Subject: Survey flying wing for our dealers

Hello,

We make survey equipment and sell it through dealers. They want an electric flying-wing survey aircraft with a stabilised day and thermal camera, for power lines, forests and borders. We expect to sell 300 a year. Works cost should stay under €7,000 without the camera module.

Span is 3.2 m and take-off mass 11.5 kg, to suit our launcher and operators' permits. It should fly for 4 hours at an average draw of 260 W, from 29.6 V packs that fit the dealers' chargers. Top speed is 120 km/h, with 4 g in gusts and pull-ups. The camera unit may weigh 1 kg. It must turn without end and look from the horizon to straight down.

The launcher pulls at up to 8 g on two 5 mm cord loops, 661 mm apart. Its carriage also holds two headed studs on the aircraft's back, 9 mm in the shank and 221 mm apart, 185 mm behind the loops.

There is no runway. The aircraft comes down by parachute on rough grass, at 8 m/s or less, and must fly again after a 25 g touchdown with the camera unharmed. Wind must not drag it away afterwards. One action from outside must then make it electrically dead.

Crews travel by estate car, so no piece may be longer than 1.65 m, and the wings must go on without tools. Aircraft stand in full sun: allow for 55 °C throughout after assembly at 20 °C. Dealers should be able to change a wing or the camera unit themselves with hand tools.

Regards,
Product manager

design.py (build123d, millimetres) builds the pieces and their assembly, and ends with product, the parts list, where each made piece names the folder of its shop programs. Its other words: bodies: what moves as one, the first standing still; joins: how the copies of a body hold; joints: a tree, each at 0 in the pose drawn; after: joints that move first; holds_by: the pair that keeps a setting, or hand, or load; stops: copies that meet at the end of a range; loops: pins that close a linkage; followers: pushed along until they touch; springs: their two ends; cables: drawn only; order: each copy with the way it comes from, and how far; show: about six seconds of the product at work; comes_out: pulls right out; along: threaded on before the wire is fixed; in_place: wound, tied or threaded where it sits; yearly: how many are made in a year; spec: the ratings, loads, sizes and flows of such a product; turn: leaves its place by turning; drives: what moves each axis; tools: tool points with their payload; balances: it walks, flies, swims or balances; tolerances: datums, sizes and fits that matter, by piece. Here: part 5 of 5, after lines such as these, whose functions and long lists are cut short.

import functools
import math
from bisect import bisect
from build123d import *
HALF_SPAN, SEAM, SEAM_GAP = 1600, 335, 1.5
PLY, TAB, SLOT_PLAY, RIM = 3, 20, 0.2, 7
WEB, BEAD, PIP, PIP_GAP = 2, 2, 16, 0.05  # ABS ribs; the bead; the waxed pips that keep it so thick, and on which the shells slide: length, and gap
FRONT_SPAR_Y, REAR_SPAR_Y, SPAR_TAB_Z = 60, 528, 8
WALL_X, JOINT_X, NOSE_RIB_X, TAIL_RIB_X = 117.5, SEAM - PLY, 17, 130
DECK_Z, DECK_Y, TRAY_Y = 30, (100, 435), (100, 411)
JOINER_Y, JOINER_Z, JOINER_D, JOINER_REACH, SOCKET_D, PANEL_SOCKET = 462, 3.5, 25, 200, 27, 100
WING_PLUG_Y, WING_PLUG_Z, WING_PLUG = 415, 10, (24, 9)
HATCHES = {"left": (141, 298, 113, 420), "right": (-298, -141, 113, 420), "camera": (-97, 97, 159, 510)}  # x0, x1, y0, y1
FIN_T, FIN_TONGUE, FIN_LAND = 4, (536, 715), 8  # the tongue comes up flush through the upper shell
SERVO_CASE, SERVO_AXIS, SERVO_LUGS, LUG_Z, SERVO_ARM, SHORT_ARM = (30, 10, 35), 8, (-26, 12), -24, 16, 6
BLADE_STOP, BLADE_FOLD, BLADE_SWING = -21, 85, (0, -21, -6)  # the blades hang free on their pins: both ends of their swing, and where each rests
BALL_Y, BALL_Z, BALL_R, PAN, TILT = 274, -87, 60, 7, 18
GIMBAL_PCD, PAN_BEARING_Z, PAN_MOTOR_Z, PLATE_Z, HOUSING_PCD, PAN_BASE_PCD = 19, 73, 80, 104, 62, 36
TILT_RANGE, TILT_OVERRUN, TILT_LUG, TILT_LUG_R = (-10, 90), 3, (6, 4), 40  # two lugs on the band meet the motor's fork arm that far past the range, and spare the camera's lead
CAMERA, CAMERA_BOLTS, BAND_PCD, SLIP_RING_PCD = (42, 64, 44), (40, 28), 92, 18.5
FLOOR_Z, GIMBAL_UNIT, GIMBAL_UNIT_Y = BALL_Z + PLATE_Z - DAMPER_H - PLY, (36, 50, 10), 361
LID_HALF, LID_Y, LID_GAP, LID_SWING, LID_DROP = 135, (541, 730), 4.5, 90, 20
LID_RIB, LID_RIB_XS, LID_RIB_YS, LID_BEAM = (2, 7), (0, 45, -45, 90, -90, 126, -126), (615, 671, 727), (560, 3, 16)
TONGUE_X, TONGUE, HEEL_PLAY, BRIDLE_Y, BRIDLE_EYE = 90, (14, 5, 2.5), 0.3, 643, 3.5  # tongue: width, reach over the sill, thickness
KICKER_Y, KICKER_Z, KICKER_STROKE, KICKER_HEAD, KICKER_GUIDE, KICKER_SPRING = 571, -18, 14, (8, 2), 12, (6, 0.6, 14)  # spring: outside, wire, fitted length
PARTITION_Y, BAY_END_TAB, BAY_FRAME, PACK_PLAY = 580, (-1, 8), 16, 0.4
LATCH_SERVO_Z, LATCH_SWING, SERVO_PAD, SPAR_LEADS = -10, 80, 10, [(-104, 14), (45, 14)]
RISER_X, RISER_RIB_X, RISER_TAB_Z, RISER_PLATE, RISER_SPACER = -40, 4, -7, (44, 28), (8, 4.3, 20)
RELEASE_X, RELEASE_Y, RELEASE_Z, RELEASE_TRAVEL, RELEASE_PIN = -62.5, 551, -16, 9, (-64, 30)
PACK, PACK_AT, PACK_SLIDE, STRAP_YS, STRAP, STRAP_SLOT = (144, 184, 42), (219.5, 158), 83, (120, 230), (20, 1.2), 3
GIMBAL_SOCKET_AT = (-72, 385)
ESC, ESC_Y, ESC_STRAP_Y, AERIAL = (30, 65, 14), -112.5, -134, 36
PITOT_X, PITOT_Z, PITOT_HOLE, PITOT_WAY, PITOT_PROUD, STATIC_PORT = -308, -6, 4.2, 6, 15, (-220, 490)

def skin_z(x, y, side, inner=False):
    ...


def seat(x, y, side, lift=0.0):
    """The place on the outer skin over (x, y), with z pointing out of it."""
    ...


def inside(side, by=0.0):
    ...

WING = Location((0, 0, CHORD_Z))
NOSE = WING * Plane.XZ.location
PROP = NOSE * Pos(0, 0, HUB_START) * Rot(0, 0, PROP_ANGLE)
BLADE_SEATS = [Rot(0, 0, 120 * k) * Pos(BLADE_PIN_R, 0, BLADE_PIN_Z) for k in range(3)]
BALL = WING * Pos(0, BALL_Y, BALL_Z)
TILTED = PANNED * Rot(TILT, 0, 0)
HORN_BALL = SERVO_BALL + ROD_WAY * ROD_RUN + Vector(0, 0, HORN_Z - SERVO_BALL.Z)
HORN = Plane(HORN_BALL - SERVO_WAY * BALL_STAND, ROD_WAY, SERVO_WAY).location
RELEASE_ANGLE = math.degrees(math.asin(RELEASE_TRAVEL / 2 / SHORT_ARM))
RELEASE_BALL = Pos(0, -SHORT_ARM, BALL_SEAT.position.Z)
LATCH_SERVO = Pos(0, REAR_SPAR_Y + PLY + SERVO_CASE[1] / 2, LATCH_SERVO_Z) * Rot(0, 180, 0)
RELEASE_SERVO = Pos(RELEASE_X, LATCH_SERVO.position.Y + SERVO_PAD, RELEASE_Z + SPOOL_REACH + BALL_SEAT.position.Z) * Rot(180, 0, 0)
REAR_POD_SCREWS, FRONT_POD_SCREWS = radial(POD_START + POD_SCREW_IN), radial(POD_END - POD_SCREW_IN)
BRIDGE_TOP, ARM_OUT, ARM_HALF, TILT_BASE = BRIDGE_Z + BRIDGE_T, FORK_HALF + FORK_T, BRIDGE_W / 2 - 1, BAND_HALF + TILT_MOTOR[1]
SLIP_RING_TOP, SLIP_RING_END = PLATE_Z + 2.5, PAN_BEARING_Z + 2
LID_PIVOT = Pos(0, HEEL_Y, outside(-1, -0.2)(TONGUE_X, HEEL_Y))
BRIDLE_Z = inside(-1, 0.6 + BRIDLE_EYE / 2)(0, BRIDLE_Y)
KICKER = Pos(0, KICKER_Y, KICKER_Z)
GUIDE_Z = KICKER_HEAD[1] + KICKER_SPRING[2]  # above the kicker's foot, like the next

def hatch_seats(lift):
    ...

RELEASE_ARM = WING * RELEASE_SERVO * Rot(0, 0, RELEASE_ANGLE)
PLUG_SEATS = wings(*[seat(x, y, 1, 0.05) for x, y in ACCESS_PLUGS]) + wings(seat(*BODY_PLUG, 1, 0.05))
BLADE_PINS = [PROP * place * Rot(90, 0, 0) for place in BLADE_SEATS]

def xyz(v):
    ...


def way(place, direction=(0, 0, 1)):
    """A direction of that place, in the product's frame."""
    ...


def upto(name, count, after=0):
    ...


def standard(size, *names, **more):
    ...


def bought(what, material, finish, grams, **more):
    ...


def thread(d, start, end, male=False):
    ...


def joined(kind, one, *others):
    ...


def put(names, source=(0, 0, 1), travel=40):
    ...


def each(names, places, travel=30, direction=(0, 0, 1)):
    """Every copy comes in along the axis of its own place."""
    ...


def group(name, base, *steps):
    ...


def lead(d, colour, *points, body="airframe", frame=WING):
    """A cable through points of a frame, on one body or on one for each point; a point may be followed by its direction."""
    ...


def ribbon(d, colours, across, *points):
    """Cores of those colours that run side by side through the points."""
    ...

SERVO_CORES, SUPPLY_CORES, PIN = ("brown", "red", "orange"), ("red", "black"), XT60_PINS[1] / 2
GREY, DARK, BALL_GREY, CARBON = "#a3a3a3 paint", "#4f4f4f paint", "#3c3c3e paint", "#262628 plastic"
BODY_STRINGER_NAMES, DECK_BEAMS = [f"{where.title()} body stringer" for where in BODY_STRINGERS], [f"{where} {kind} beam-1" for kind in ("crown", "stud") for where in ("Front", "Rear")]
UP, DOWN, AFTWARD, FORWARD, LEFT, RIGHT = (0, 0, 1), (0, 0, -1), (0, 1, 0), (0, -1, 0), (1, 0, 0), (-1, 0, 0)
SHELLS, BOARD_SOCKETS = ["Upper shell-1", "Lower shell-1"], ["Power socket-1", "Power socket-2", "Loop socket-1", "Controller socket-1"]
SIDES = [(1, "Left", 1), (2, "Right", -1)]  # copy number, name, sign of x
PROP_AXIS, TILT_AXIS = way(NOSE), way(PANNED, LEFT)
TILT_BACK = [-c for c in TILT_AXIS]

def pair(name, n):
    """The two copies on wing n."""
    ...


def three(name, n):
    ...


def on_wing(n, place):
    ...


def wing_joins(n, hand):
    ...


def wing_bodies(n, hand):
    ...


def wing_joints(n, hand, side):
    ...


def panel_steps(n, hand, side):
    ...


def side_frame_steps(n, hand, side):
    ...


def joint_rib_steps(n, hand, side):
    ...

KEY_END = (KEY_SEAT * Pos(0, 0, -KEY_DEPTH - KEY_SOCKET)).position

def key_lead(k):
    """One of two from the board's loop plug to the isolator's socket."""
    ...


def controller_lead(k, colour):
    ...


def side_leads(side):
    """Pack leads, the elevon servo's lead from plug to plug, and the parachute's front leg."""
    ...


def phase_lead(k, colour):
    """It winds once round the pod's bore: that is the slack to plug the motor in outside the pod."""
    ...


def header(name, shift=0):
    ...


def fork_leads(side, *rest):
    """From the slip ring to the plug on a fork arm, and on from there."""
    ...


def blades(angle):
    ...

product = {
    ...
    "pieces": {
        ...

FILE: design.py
        "Window": bought("coated multispectral zinc sulphide window 44 x 2", "glass", "#414c48 paint", 12),
        "Parachute": bought("packed ripstop parachute 5 m2 in a deployment bag, with pilot chute, bridle, lines and three-leg aramid harness", "fabric", "grey fabric", 420),
        "Battery pack": bought("lithium-ion battery pack 8S4P 29.6 V 20 Ah with 40 A fuse, protection board and thermistor", "ABS", "#2a5db0 plastic", 2250),
        "Battery strap": bought("hook-and-loop battery strap 20 x 500", "fabric", "black fabric", 7.5),
        **{name: bought("hook-and-loop strap 20 x 150", "fabric", "black fabric", 2) for name in ("Backup strap", "Controller strap")},
        "Side pad": bought("self-adhesive foam pad 60 x 16 x 3", "foam", "black foam", 0.3),
        "Spar pad": bought("self-adhesive foam pad 100 x 30 x 4", "foam", "black foam", 1.2),
        "Pack block": bought("expanded polypropylene foam block 90 x 86 x 30", "foam", "black foam", 13),
        "Backup battery": bought("lithium iron phosphate battery 6.6 V 0.9 Ah with protection board and thermistor", "ABS", "#2a5db0 plastic", 48),
        "Motor controller": bought("brushless motor controller 8S 60 A with brake, current limit set to 40 A, bullet sockets", "aluminium", "black paint", 70),
        "Autopilot": bought("autopilot with gyros, accelerometers, barometer, three separately fed servo rails and a second supply input, 5 V 2.5 W", "ABS", "black plastic", 45),
        "Gimbal controller": bought("two-axis gimbal controller 12 V 1 W", "ABS", "black plastic", 16),
        "Satellite receiver": bought("satellite receiver with compass and patch aerial, 5 V 0.5 W", "ABS", "black plastic", 32),
        "Telemetry radio": bought("telemetry radio with stub aerial, 5 V 2 W", "aluminium", "aluminium", 42),
        "Video transmitter": bought("video transmitter with heat sink and stub aerial, 12 V 6 W", "aluminium", "aluminium", 55),
        "Airspeed probe": bought("differential airspeed sensor with pitot tube and static inlet, 5 V", "ABS", "#9a9a9a plastic", 9),
        "Static port": bought("flush static port, mouth 1 mm, with hose barb", "aluminium", "#a3a3a3 paint", 0.3),
        "Power socket": bought("XT60PW-M board connector 60 A", "PA6", "yellow plastic", 4),
        **{name: bought("XT60 cable plug 60 A", "PA6", "yellow plastic", 4) for name in ("Power plug", "Pack plug")},
        "Controller socket": bought("XT90PB-F upright board connector 90 A", "PA6", "yellow plastic", 8),
        "Controller plug": bought("XT90 male cable plug 90 A", "PA6", "yellow plastic", 7),
        "Loop socket": bought("XT90PW-M board connector 90 A", "PA6", "yellow plastic", 9),
        "Loop plug": bought("XT90 cable plug 90 A", "PA6", "yellow plastic", 7),
        "Wall socket": bought("XT60 cable socket 60 A", "PA6", "yellow plastic", 4),
        "Key socket": bought("keyed anti-spark arming socket 60 A with two signal pins", "PA6", "black plastic", 6),
        "Isolator key": bought("keyed anti-spark arming plug 60 A with pre-charge resistor, both pairs of pins bridged, cap grooved for an O-ring in a 20 bore", "PA6", DARK, 7),
        **{f"Gimbal {half}": bought(f"keyed connector {half}, 12 ways, 3 A", "PA6", "black plastic", 2.5) for half in ("socket", "plug")},
        **{f"Servo {half}": bought(f"keyed servo {half}, 3 ways at 2.54, 3 A", "PA6", "black plastic", 0.4) for half in ("socket", "plug")},
        "Fork plug": bought("keyed wire-to-wire connector, 6 ways at 1.25, mated pair", "PA6", "white plastic", 0.5),
        "Wing socket": bought("keyed wing connector socket, 6 ways, 5 A", "PA6", "green plastic", 3),
        "Wing plug": bought("keyed wing connector plug, 6 ways, 5 A", "PA6", "green plastic", 3),
        "Cable bush": bought("nylon cable bush 8 x 6 x 11", "PA6", "white plastic", 0.3),
        "Plate bush": bought("nylon cable bush 7 x 5 x 4", "PA6", "white plastic", 0.1),
        "Cheek sleeve": bought("compression limiter 4.5 x 3.2 x 4, brass", "brass", "brass", 0.3),
        "Fin insert": bought("flanged knurled heat-set insert M4 x 4 for a 5.6 hole, brass", "brass", "brass", 0.6, threads=[thread(4, (0, 0, 0), (0, 0, -FIN_T - 0.6))]),
        "Board nut": bought("bond-on self-locking anchor nut M3, base 12", "steel", "zinc steel", 1.3, threads=[thread(3, (0, 0, 0), (0, 0, 5))]),
        "Board spacer": bought("round spacer M3 x 5, bore 3.2, outside 6, nylon", "PA6", "white plastic", 0.1),
        **standard("BEARING 6805", "Pan bearing outer", "Pan bearing inner"),
        **standard("BEARING 6801", "Tilt bearing outer", "Tilt bearing inner"),
        **standard("ISO7089 M4", "Fin washer", "Anchor washer", "Cradle washer"), **standard("ISO7089 M2.5", "Lug washer"), **standard("DIN6799 3.2", "Kicker clip"),
        **standard("ORING 16x2", "Key seal"), **standard("FOOT 10x9", "Bumper"), **standard("ISO2338 2.5x8", "Fork dowel"),
        **standard("INSERT M3x5", "Latch insert"), **standard("INSERT M2x4", "Horn insert"),
        # Machine screws without a lock nut, and the studs of the balls, go in with removable thread-locker
        **standard("ISO7380 M4x8", "Fin screw", "Motor screw"), **standard("ISO7380 M4x12", "Stud block screw"), **standard("ISO7380 M4x30", "Anchor screw"), **standard("ISO7380 M4x25", "Stud screw"),
        **standard("ISO7380 M3x6", "Hook screw", "Plate screw"), **standard("ISO7380 M3x8", "Latch screw"), **standard("ISO7380 M3x16", "Board screw"),
        **standard("ISO7380 M2.5x6", "Tilt rotor screw"), **standard("ISO7380 M2.5x8", "Camera screw", "Fork screw"), **standard("ISO7380 M2.5x10", "Lug screw"),
        **standard("ISO7380 M2.5x16", "Servo screw"), **standard("ISO7380 M2.5x20", "Pad screw"), **standard("ISO4762 M4x35", "Release screw"), **standard("ISO4762 M3x20", "Blade pin"),
        **standard("ISO4762 M3x12", "Cheek screw", finish="blackened steel"), **standard("ISO4762 M2.5x20", "Bridge screw"), **standard("ISO4762 M2.5x6", "Tilt stator screw"),
        **standard("ISO4762 M2.5x5", "Flange screw"), **standard("ISO4762 M2x6", "Slip ring screw"), **standard("ISO10642 M2.5x5", "Pod screw", finish="blackened steel"),
        **standard("TAPPING 2.2x9.5", "Rail screw"), **standard("TAPPING 2.2x6.5", "Tip rail screw", "Leaf screw", "Band screw"),
        **standard("TAPPING 2.2x16", "Horn screw"),
        **standard("ISO7040 M8", "Propeller nut"), **standard("ISO10511 M4", "Damper nut", "Cradle nut", "Release nut", "Anchor nut"), **standard("ISO10511 M3", "Blade nut"),
        **standard("ISO2338 4x30", "Release pin"),
    },
    "bodies": {
        "airframe": ["Deck-1"],
        "propeller": ["Motor rotor-1", "Propeller hub-1", "Propeller nut-1", *upto("Blade pin", 3), *upto("Blade nut", 3)],
        **{f"blade {k}": [f"Blade-{k}"] for k in (1, 2, 3)},
        **wing_bodies(1, "Left"), **wing_bodies(2, "Right"),
        "fork": ["Pan rotor-1", "Pan bearing inner-1", "Slip ring rotor-1", "Pan hub-1", "Fork bridge-1", *upto("Bridge screw", 4), *upto("Fork arm", 2), *upto("Fork dowel", 4), *upto("Fork screw", 4),
                 *upto("Fork plug", 2), *upto("Cheek", 2), *upto("Cheek sleeve", 4), *upto("Cheek screw", 4),
                 "Tilt motor cup-1", "Tilt bearing housing-1", *upto("Flange screw", 6), "Tilt stator-1", *upto("Tilt stator screw", 4), "Tilt bearing outer-1"],
        "ball": ["Ball band-1", "Band lid-1", *upto("Band screw", 3), "Tilt rotor-1", *upto("Tilt rotor screw", 4), "Tilt bearing inner-1", "Trunnion-1", "Cable bush-1", "Camera-1", *upto("Camera screw", 4), "Bezel-1", "Window-1"],
        "latch": ["Servo arm-3"],
        "lid": ["Parachute lid-1"],
        "kicker": ["Kicker pin-1", "Kicker clip-1"],
        "release arm": ["Servo arm-4", "Release ball-1"],
        "release pin": ["Release pin-1", "Release spool-1"],
    },
    "joins": [
        *wing_joins(1, "Left"), *wing_joins(2, "Right"),
        *joined("glue", "Upper shell-1", "Lower shell-1", "Neck ring-1", "Bay partition-1", "Bay end-1", *upto("Access plug", 2, 4)),
        *joined("glue", "Lower shell-1", "Neck ring-1", "Lid frame-1", "Left hatch frame-1", "Right hatch frame-1", "Camera hatch frame-1", "Static port-1"),
        # The shells are bedded on the plywood frame in 2 mm of elastic polyurethane.
        *(join for shell in SHELLS for join in joined("glue", shell, "Front spar-1", "Rear spar-1", *upto("Bay wall", 2), *upto("Joint rib", 2))),
        *joined("glue", "Upper shell-1", *DECK_BEAMS, *upto("Tray beam", 2)),
        *(join for k, name in enumerate(HATCHES) for join in joined("glue", f"{name.title()} hatch frame-1", *upto("Hatch nut", 8, 8 * k))),
        *joined("glue", "Deck-1", *DECK_BEAMS, "Gimbal socket-1", "Key well-1", *upto("Bumper", 4)), *joined("glue", "Camera hatch-1", "Cross batten-1", "Collar ring-1"), ["Key well-1", "Key socket-1", "glue"],
        ["Bay end-1", "Lid frame-1", "glue"], ["Bay partition-1", "Kicker guide-1", "glue"], ["Rear spar-1", "Servo pad-1", "glue"],
        *joined("glue", "Deck-1", "Autopilot-1", "Satellite receiver-1"),  # these units and the next five sit on hook-and-loop pads
        ["Telemetry radio-1", "Battery tray-1", "glue"], ["Video transmitter-1", "Battery tray-2", "glue"], ["Gimbal controller-1", "Cradle floor-1", "glue"],
        ["Airspeed probe-1", "Front spar-1", "glue"], ["Motor controller-1", "Controller shelf-1", "glue"],
        ["Backup strap-1", "Backup battery-1", "tie"], ["Controller strap-1", "Motor controller-1", "tie"],
        *joined("glue", "Deck-1", *upto("Board nut", 3), *upto("Board spacer", 3), *upto("Board guide", 2)), *joined("solder", "Power board-1", *BOARD_SOCKETS),
        *([socket, plug, "press"] for socket, plug in zip([*BOARD_SOCKETS, *upto("Wall socket", 2), "Key socket-1", "Gimbal socket-1"],  # plugged by hand
                                                          [*upto("Power plug", 2), "Loop plug-1", "Controller plug-1", *upto("Pack plug", 2), "Isolator key-1", "Gimbal plug-1"])),
        ["Pan hub-1", "Pan bearing inner-1", "press"], *joined("press", "Fork bridge-1", *upto("Fork dowel", 4)),
        *(join for n in (1, 2) for join in joined("glue", f"Cheek-{n}", *pair("Cheek sleeve", n))), ["Plate bush-1", "Camera plate-1", "glue"],
        ["Slip ring rotor-1", "Pan hub-1", "glue"], *([f"Fork arm-{n}", f"Fork plug-{n}", "glue"] for n in (1, 2)),
        ["Tilt bearing housing-1", "Tilt bearing outer-1", "glue"],  # retaining compound, which sets after the fork is screwed up
        ["Trunnion-1", "Tilt bearing inner-1", "press"], *joined("glue", "Trunnion-1", "Band lid-1", "Cable bush-1"),
        *joined("glue", "Bezel-1", "Ball band-1", "Window-1"),
        ["Release spool-1", "Release pin-1", "press"], ["Kicker clip-1", "Kicker pin-1", "snap"],
    ],
    "joints": [
        {"name": "propeller", "type": "hinge", "on": "airframe", "moves": "propeller", "at": xyz(PROP), "axis": PROP_AXIS},
        *({"name": f"fold {k}", "type": "hinge", "on": "propeller", "moves": f"blade {k}", "at": xyz(PROP * place), "axis": way(PROP * place, AFTWARD), "range": [BLADE_STOP - swing, BLADE_FOLD - swing], "holds_by": "load"}
          for k, place, swing in zip((1, 2, 3), BLADE_SEATS, BLADE_SWING)),
        *(joint for side in SIDES for joint in wing_joints(*side)),
        {"name": "pan", "type": "hinge", "on": "airframe", "moves": "fork", "at": xyz(BALL * Pos(0, 0, PAN_BEARING_Z)), "axis": [0, 0, 1]},
        {"name": "tilt", "type": "hinge", "on": "fork", "moves": "ball", "at": xyz(BALL), "axis": TILT_AXIS, "range": [end - TILT for end in TILT_RANGE]},
        {"name": "latch", "type": "hinge", "on": "airframe", "moves": "latch", "at": xyz(WING * LATCH_SERVO), "axis": [0, 0, -1], "range": [0, LATCH_SWING]},
        # The kicker throws the lid's front edge into the airstream; the lid rolls over its heels, falls off the sill and draws the canopy out by the bridle.
        {"name": "lid", "type": "turn-slide", "on": "airframe", "moves": "lid", "at": xyz(WING * LID_PIVOT), "axis": [0, 0, -1], "about": [1, 0, 0], "range": {"turn": [0, LID_SWING], "slide": [0, LID_DROP]},
         "after": {"latch": LATCH_SWING, "lid.turn": LID_SWING}, "comes_out": True, "holds_by": ["Servo arm-3", "Parachute lid-1"]},
        {"name": "kicker", "type": "slide", "on": "airframe", "moves": "kicker", "at": xyz(WING * KICKER), "axis": [0, 0, -1], "range": [0, KICKER_STROKE]},
        {"name": "release", "type": "hinge", "on": "airframe", "moves": "release arm", "at": xyz(RELEASE_ARM), "axis": [0, 0, 1], "range": [0, round(2 * RELEASE_ANGLE)]},
        {"name": "release pin", "type": "slide", "on": "airframe", "moves": "release pin", "at": xyz(WING * Pos(0, RELEASE_Y, RELEASE_Z)), "axis": [-1, 0, 0]},
    ],
    "loops": [
        *({"between": [f"{hand.lower()} rod", f"{hand.lower()} elevon"], "type": "ball", "at": xyz(on_wing(n, Pos(HORN_BALL))), "axis": way(on_wing(n, HORN))} for n, hand, _ in SIDES),
        {"between": ["release pin", "release arm"], "type": "slot", "at": xyz(RELEASE_ARM * RELEASE_BALL), "axis": [0, 0, 1], "along": [0, 1, 0]},
    ],
    "stops": [*({"joint": f"fold {k}", "at": BLADE_STOP - swing, "between": [f"Blade-{k}", "Propeller hub-1"]} for k, swing in enumerate(BLADE_SWING, 1)),
              {"joint": "kicker", "at": KICKER_STROKE, "between": ["Kicker clip-1", "Kicker guide-1"]}],
    "followers": [{"joint": "kicker", "between": ["Kicker pin-1", "Parachute lid-1"], "toward": 1}],
    "springs": [{"copy": "Kicker spring-1", "from": ["kicker", xyz(WING * KICKER * Pos(0, 0, KICKER_HEAD[1]))], "to": ["airframe", xyz(WING * KICKER * Pos(0, 0, GUIDE_Z))]}],
    "drives": [
        {"joint": "propeller", "by": ["Motor stator-1", "Motor rotor-1"], "rated": 1.0, "peak": 1.4, "speed": 42000},
        *({"joint": f"{hand.lower()} elevon", "by": [f"Servo case-{n}", f"Servo arm-{n}"], "rated": 0.4, "peak": 1.1, "speed": 270} for n, hand, _ in SIDES),  # 58 degrees at the servo give 40
        {"joint": "pan", "by": ["Pan stator-1", "Pan rotor-1"], "rated": 0.1, "peak": 0.15, "speed": 90},
        {"joint": "tilt", "by": ["Tilt stator-1", "Tilt rotor-1"], "rated": 0.05, "peak": 0.08, "speed": 90},
        {"joint": "latch", "by": ["Servo case-3", "Servo arm-3"], "rated": 0.35, "peak": 1.08, "speed": 400},
        {"joint": "release", "by": ["Servo case-4", "Servo arm-4"], "rated": 0.35, "peak": 1.08, "speed": 400},
    ],
    "tolerances": {"together": [["Fork arm", "Fork bridge"]]},
    "tools": [{"on": "Camera hatch-1", "at": xyz(BALL), "payload_kg": 1}],
    "balances": True,
    # Supply rails, all; each converter lies behind the isolator key and has a 2 A fuse of its own, in a holder:
    #   29.6 V, 40 A at the controller's limit, 11 A in cruise: two fused packs in parallel -> wall sockets -> power board -> loop plug -> isolator key in the belly -> converters, and shunt -> motor controller -> three phase wires -> motor.
    #   7.4 V, 3 A, twice: a converter for each elevon -> its own rail on the autopilot -> wing plug -> servo plug -> servo, 2 A at stall.
    #   Recovery, 7 V, 2 A: either 7.4 V converter or the backup battery, each behind a diode -> third rail -> latch servo and release servo, which work in turn, and the autopilot's second supply input.
    #   The backup battery is switched by the key's signal pins, kept charged from the left converter, and watched by the autopilot.
    #   5 V, 1.2 A: converter -> autopilot -> satellite receiver, airspeed sensor, telemetry radio.
    #   12 V, 2 A: converter -> video transmitter, and gimbal plug -> gimbal controller -> pan motor, and through the slip ring -> tilt motor and camera. Encoders share their motors' leads.
    #   The autopilot reads pack voltage and current from the board and commands the motor controller, the servos and the gimbal controller.
    #   The key goes in last, on the launcher; pulling it cuts every rail and the backup. In flight the stop command brakes the motor and opens the parachute lid.
    # Cooling air goes in at the pod's cap, through motor, neck and bays, and out round the camera's collar and at the lid's hinge gap; the body is not sealed.
    # The parachute hangs the aircraft on its back by an aft riser and two front legs, which lie along the belly under tear-off tape
    # The aft riser holds half of the lines: drawing the release pin after touchdown spills the canopy.
    "cables": [
        *side_leads(1), *side_leads(-1),
        key_lead(1), key_lead(-1),
        *(controller_lead(k, colour) for colour, k in zip(SUPPLY_CORES, (1, -1))),
        *(phase_lead(k, colour) for colour, k in (("red", 1), ("yellow", 0), ("black", -1))),
        *ribbon(1.3, ("white", "black"), UP, (10, ESC_Y + ESC[1] / 2, -2, AFTWARD), (9, FRONT_SPAR_Y, -1), (42, 160, -3), (60, 212, 6), (62, 245, 12, AFTWARD), (62, 320, 12, AFTWARD), (35, 343, 18, RIGHT)),
        # The leads of the board's front headers are long enough to be unplugged with the board drawn out.
        lead(3, "grey", header("autopilot"), (-48, 136, 4, AFTWARD), (-72, 212, 8), (-68, 250, 23, AFTWARD), (-68, 322, 23, AFTWARD), (-35, 350, 23, LEFT)),
        lead(4, "grey", header("servos"), (40, 138, 2, AFTWARD), (68, 212, 7), (68, 250, 22, AFTWARD), (68, 322, 22, AFTWARD), (35, 350, 23, RIGHT)),
        lead(2.5, "red", header("key"), (10, 133, 7, (1, 1, 0)), (50, 160, 7), (76, 212, 7), (78, 250, 16, AFTWARD), (82, 366, 18, AFTWARD), (68, KEY_END.Y, 14, (-1, 0, -0.4)), (*KEY_END, DOWN)),
        *ribbon(1.5, SUPPLY_CORES, (-1, -1, 0), header("backup"), (-15, 131, 8, (-1, 1, 0)), (-60, 150, 9), (-84, 200, 8), (-94, 234.2, 23, AFTWARD)),
        *ribbon(1.5, SUPPLY_CORES, RIGHT, header("payload", -2.5), (-60, 221, 8, AFTWARD), (-66, 260, 10), (-72, 330, 12), (-89, 372, 16), (-90, 402, 22, AFTWARD), (-85, 408, 24, LEFT), (-79, 397, 25.5, FORWARD)),
        *ribbon(1.5, SUPPLY_CORES, LEFT, header("payload", 2.5), (-56.5, 221, 6, AFTWARD), (-61, 260, 7), (-68, 330, 8), (-92, 368, 12), (-WALL_X, 380, 16, (-1, 0.2, 0)), (-250, 380, 23, RIGHT)),
        lead(2, "grey", (-35, 366, 25, RIGHT), (-50, 384, 26, AFTWARD), (-57, 407, 26), (-66, 397, 25.5, FORWARD)),
        lead(2, "blue", (-72, 397, 25.5, AFTWARD), (-86, 415, 19), (-WALL_X, 404, 16), (-250, 392, 23, RIGHT)),
        lead(2, "grey", (32, 384.5, 22, AFTWARD), (34, 396, 22, AFTWARD), (25, 404, 23, RIGHT)),
        lead(2, "grey", (35, 358, 25, LEFT), (85, 364, 24), (WALL_X, 380, 18), (250, 381, 23, LEFT)),
        lead(2, "grey", (-35, 360, 18, RIGHT), (-85, 380, 5), (-WALL_X, 388, 0, RIGHT), (-280, 382, 0), (PITOT_X + 4, 350, 0, FORWARD), (PITOT_X + 4, FRONT_SPAR_Y + PLY + 14, PITOT_Z, FORWARD)),
        lead(3, "white", (*STATIC_PORT, skin_z(*STATIC_PORT, -1) + 6, UP), (STATIC_PORT[0] - 20, 486, -10), (-300, 470, -14), (PITOT_X - 6, 430, -10, FORWARD), (PITOT_X - 4, FRONT_SPAR_Y + PLY + 14, PITOT_Z, FORWARD)),  # static hose
        *(core for side, (x, z), end in ((1, SPAR_LEADS[1], (LATCH_SERVO * Pos(SERVO_AXIS - SERVO_CASE[0], 0, -12)).position), (-1, SPAR_LEADS[0], (RELEASE_SERVO * Pos(SERVO_AXIS - SERVO_CASE[0], 0, -10)).position))
          for core in ribbon(1.3, SERVO_CORES, UP, (side * 35, 380, 23, (side, 0, 0)), (side * 41, 388, 22, AFTWARD), (side * 43, 410, 21), (x * 0.8, JOINER_Y, 23), (x, REAR_SPAR_Y, z, AFTWARD), (*end, (-side, 0, 0)))),
        # The camera unit's one lead is long enough to be unplugged with the hatch lowered.
        lead(4, "blue", (0, GIMBAL_UNIT_Y + GIMBAL_UNIT[1] / 2, FLOOR_Z - 5, AFTWARD), (-22, 422, -8), (-58, 418, -8), (-66, 380, -10), (-48, 354, -4), (-58, 342, 8), (GIMBAL_SOCKET_AT[0], GIMBAL_SOCKET_AT[1] - 8, DECK_Z - WING_PLUG[1] / 2, AFTWARD)),
        lead(3, "blue", (0, BALL_Y, BALL_Z + SLIP_RING_TOP, UP), (5, BALL_Y + 10, 28), (14, BALL_Y + 34, 25), (20, 328, 14), (30, 342, 2), (GIMBAL_UNIT[0] / 2, 352, FLOOR_Z - 5, RIGHT)),
        lead(2, "blue", (0, BALL_Y + 19, BALL_Z + PLATE_Z, UP), (-8, BALL_Y + 28, 26), (-20, 326, 14), (-29, 340, 2), (-GIMBAL_UNIT[0] / 2, 352, FLOOR_Z - 5, LEFT)),
        *fork_leads(1, (39, 0, 32), (50, 0, 17), (51, 0, 10, DOWN), (TILT_BASE, 0, 5.2, RIGHT)),
        *fork_leads(-1, (-39, 0, 25), (-43, 0, 7, DOWN), (-35, 0, 0, LEFT), (-CAMERA[0] / 2, 0, 0, LEFT)),
        lead(3, "white", (RISER_X, RELEASE_Y + 2.5, RELEASE_Z + 2.5, (0, 1, 0.9)), (RISER_X, LID_BEAM[0] + 6, -8, AFTWARD), (RISER_X, PARTITION_Y + WEB + PACK_PLAY, -8, AFTWARD)),  # the aft riser
        lead(2, "white", (0, BRIDLE_Y, BRIDLE_Z, LEFT), (7, BRIDLE_Y, BRIDLE_Z, LEFT), (18, BRIDLE_Y - 18, -19), (34, BRIDLE_Y - 14, -19), (34, BRIDLE_Y + 14, -18), (18, BRIDLE_Y + 16, inside(-1, LID_RIB[1])(18, BRIDLE_Y + 16)), body=["lid"] * 3 + ["airframe"] * 3),  # the bridle
    ],
    "order": [
        {"put": ["Deck-1"]},
        put(upto("Board nut", 3)), put([*upto("Board spacer", 3), *upto("Board guide", 2), *upto("Bumper", 4)], DOWN),
        group("well", "Key well-1", put("Key socket-1", DOWN)), put("@well", DOWN),
        put(["Autopilot-1", "Satellite receiver-1", "Backup battery-1", "Gimbal socket-1"], DOWN), put(DECK_BEAMS),
        {"put": ["Backup strap-1"], "in_place": "threaded"},
        *(step for side in SIDES for step in side_frame_steps(*side)),
        group("front spar", "Front spar-1", put(upto("Spar pad", 2), AFTWARD)), put("@front spar", FORWARD),
        group("release servo", ["Servo case-4", "Servo arm-4"], put("Release ball-1", DOWN)),
        group("release pin", "Release pin-1", put("Release spool-1", RIGHT)),
        group("riser tie", "Riser rib-1", put("Riser plate-1", RIGHT), put("Riser rib-2", RIGHT)),
        group("rear spar", "Rear spar-1", put("@riser tie", FORWARD), put(upto("Riser spacer", 4), AFTWARD), put(["Release block-1", "Servo pad-1"], AFTWARD),
              put(upto("Release screw", 4), AFTWARD, 60), put(upto("Release nut", 4), FORWARD),
              put("@release pin", RIGHT), put("@release servo", AFTWARD), put(["Servo case-3", "Servo arm-3"], AFTWARD), put(upto("Lug washer", 4), FORWARD), put(upto("Lug screw", 2) + upto("Pad screw", 2), FORWARD)),
        put("@rear spar", AFTWARD, 100),
        *(step for side in SIDES for step in joint_rib_steps(*side)),
        put("Centre socket-1", LEFT, 2 * SEAM + 20),
        group("nose", "Controller shelf-1", put("Nose rib-1", LEFT), put("Nose rib-2", RIGHT)), put("@nose", FORWARD), put("Neck ring-1", FORWARD, 70),
        group("kicker", "Kicker pin-1", put("Kicker spring-1", UP, 50), put("Kicker guide-1", UP, 50), put("Kicker clip-1", RIGHT, 10)),
        group("bay", "Tail rib-1", put(["Bay partition-1", "Bay end-1"], RIGHT), put("Tail rib-2", RIGHT), put("@kicker", FORWARD), put("Lid frame-1", DOWN)),
        put("@bay", AFTWARD),
        put(["Telemetry radio-1", "Video transmitter-1"], DOWN, 70),
        *(group(f"{name} frame", f"{name.title()} hatch frame-1", *each(upto("Hatch nut", 8, 8 * k), hatch_seats(0)[8 * k:], direction=DOWN)) for k, name in enumerate(HATCHES)),
        group("belly", "Lower shell-1", *(put(f"@{name} frame") for name in HATCHES), *each(["Static port-1"], [seat(*STATIC_PORT, -1)], direction=DOWN),
              put([*upto("Fin rib", 2), *upto("Centre nose strip", 2)])), put("@belly", DOWN, 120),
        group("back", "Upper shell-1", put([copy for name in BODY_STRINGER_NAMES for copy in upto(name, 2)], DOWN), *each(upto("Access plug", 2, 4), PLUG_SEATS[4:])), put("@back", UP, 120),
        put(upto("Launch stud", 2)), put(upto("Stud screw", 2)),

        {"put": ["Airspeed probe-1"], "path": [[0, 130, 0], [60, 0, 0], [0, 0, -80]]},
        group("board", "Power board-1", put(BOARD_SOCKETS, DOWN)), {"put": ["@board"], "path": [[0, 8, 0], [0, 0, -15], [0, 45, 0], [0, 0, -80]]}, put(upto("Board screw", 3), DOWN, 80),
        *({"put": [plug], "path": [[side * 9, 0, 0], [0, 0, -15], [side * -25, 20, 0], [0, 0, -60]]} for plug, side in (("Power plug-1", 1), ("Power plug-2", -1), ("Loop plug-1", 1))), put("Controller plug-1", DOWN, 60),
        put("Motor controller-1", FORWARD, 80), {"put": ["Controller strap-1"], "in_place": "threaded"}, put("Pod-1", FORWARD, 60),
        group("motor", "Pod cap-1", put(["Motor stator-1", "Motor rotor-1"], AFTWARD, 60), put(upto("Motor screw", 4), FORWARD)), put("@motor", FORWARD, 80),
        *each(upto("Pod screw", 6), [NOSE * place for place in REAR_POD_SCREWS + FRONT_POD_SCREWS]),
        group("propeller", "Propeller hub-1", put(upto("Blade", 3), FORWARD), *each(upto("Blade pin", 3), BLADE_PINS, 22), *each(upto("Blade nut", 3), BLADE_PINS, 8, DOWN)),
        put("@propeller", FORWARD), put("Propeller nut-1", FORWARD),
        *(step for n, hand, side in SIDES for step in (group(f"{hand} fin", f"Fin-{n}", put(three("Fin insert", n), (-side, 0, 0))), put(f"@{hand} fin", DOWN, 60),
                                                       put(three("Fin washer", n), (side, 0, 0)), put(three("Fin screw", n), (side, 0, 0)))),
        *(step for side in SIDES for step in panel_steps(*side)),
        group("camera", "Band lid-1", put("Trunnion-1", TILT_BACK), put(["Tilt bearing outer-1", "Tilt bearing inner-1"], TILT_BACK), put("Cable bush-1", TILT_BACK), put("Camera-1", TILT_AXIS), put(upto("Camera screw", 4), TILT_BACK)),
        group("window", "Bezel-1", put("Window-1", way(TILTED, AFTWARD))),
        group("motor arm", "Fork arm-1", put("Tilt motor cup-1", TILT_AXIS), put([*upto("Flange screw", 3), "Fork plug-1"], TILT_AXIS)),
        group("idler arm", "Tilt bearing housing-1", put("Fork arm-2", TILT_AXIS), put([*upto("Flange screw", 3, 3), "Fork plug-2"], TILT_BACK)),
        group("bridge", "Fork bridge-1", put(pair("Fork dowel", 1), TILT_AXIS), put(pair("Fork dowel", 2), TILT_BACK)),
        group("pan", "Pan housing-1", put("Pan spring-1"), put(["Pan bearing outer-1", "Pan bearing inner-1"]), put("Pan hub-1", DOWN), put(["Pan stator-1", "Pan rotor-1"]),
              put(["Slip ring stator-1", "Slip ring rotor-1"]), put(upto("Slip ring screw", 3)), put("@bridge", DOWN), put(upto("Bridge screw", 4), DOWN)),
        group("ball", "Ball band-1", put("@window", way(TILTED, FORWARD)), put(["Tilt stator-1", "Tilt rotor-1"], TILT_AXIS), put(upto("Tilt rotor screw", 4), TILT_BACK, 70), put("@camera", TILT_BACK, 70),
              put(upto("Band screw", 3), TILT_BACK), put("@motor arm", TILT_AXIS), put(upto("Tilt stator screw", 4), TILT_AXIS),
              put("@pan", TILT_BACK, 120), put(pair("Fork screw", 1), TILT_AXIS), put("@idler arm", TILT_BACK), put(pair("Fork screw", 2), TILT_BACK),
              put("Cheek-1", TILT_AXIS, 70), put("Cheek-2", TILT_BACK, 70),
              *(put(pair(name, n), axis) for name in ("Cheek sleeve", "Cheek screw") for n, axis in ((1, TILT_AXIS), (2, TILT_BACK)))),
        group("cradle", "Cradle floor-1", put(upto("Damper", 4)), put(upto("Cradle washer", 4), DOWN), put(upto("Cradle nut", 4), DOWN), put([*upto("Cradle beam", 2), "Gimbal controller-1"], DOWN), put(upto("Cradle girder", 2), DOWN)),
        group("camera unit", "Camera hatch-1", put(["Cross batten-1", "Collar ring-1"]), put("@cradle"), put("Camera plate-1"), put(upto("Damper nut", 4)), put("@ball", DOWN, 80), put(upto("Plate screw", 8)), put("Plate bush-1")),
        {"put": upto("Battery pack", 2), "path": [[0, PACK_SLIDE, 0], [0, 0, -100]]}, {"put": upto("Battery strap", 4), "in_place": "threaded"},
        *({"put": [f"Pack plug-{n}"], "path": [[side * 30, 0, 0], [0, 0, -70]]} for n, _, side in SIDES), put(upto("Pack block", 2), DOWN, 80),
        {"put": ["Gimbal plug-1"], "path": [[0, -12, 0], [0, 0, -80]]}, put("@camera unit", DOWN, 100),
        *(step for n, hand, _ in SIDES for step in (group(f"{hand} hatch", f"{hand} hatch-1", put([f"Inner batten-{n}", f"Outer batten-{n}"])), put(f"@{hand} hatch", DOWN))),
        *each(upto("Hatch screw", 24), hatch_seats(0)),
        # The parachute is packed last, with the latch open, as before every flight.
        put("Parachute-1", DOWN, 80),
        {"put": ["Parachute lid-1"], "turn": {"at": xyz(WING * LID_PIVOT), "axis": [1, 0, 0], "angle": LID_SWING}, "from": list(DOWN), "travel": LID_DROP},
        group("key", "Isolator key-1", {"put": ["Key seal-1"], "in_place": "opened"}), put("@key", DOWN),
    ],
    "show": [
        {"move": {"propeller": 720, **blades(7), "left elevon": 18, "right elevon": 18, "tilt": 50}, "seconds": 1.2, "steady": True},
        {"move": {"propeller": 1440, "left elevon": -18, "right elevon": 18, "pan": 120}, "seconds": 1.4, "steady": True},
        {"move": {"propeller": 2160, "left elevon": 18, "right elevon": -18, "pan": -60, "tilt": -20}, "seconds": 1.4, "steady": True},
        {"move": {**blades(BLADE_FOLD - 5), "left elevon": 0, "right elevon": 0, "pan": 0, "tilt": 0, "latch": LATCH_SWING}, "seconds": 0.8},
        {"move": {"lid.turn": LID_SWING}, "seconds": 0.7},
        {"move": {"lid.slide": LID_DROP, "release": 90}, "seconds": 0.5},
    ],
    "spec": {"size": [2 * HALF_SPAN, None, None], "grams": 11500, "volts": 29.6, "watts": 260, "run_hours": 4},
}
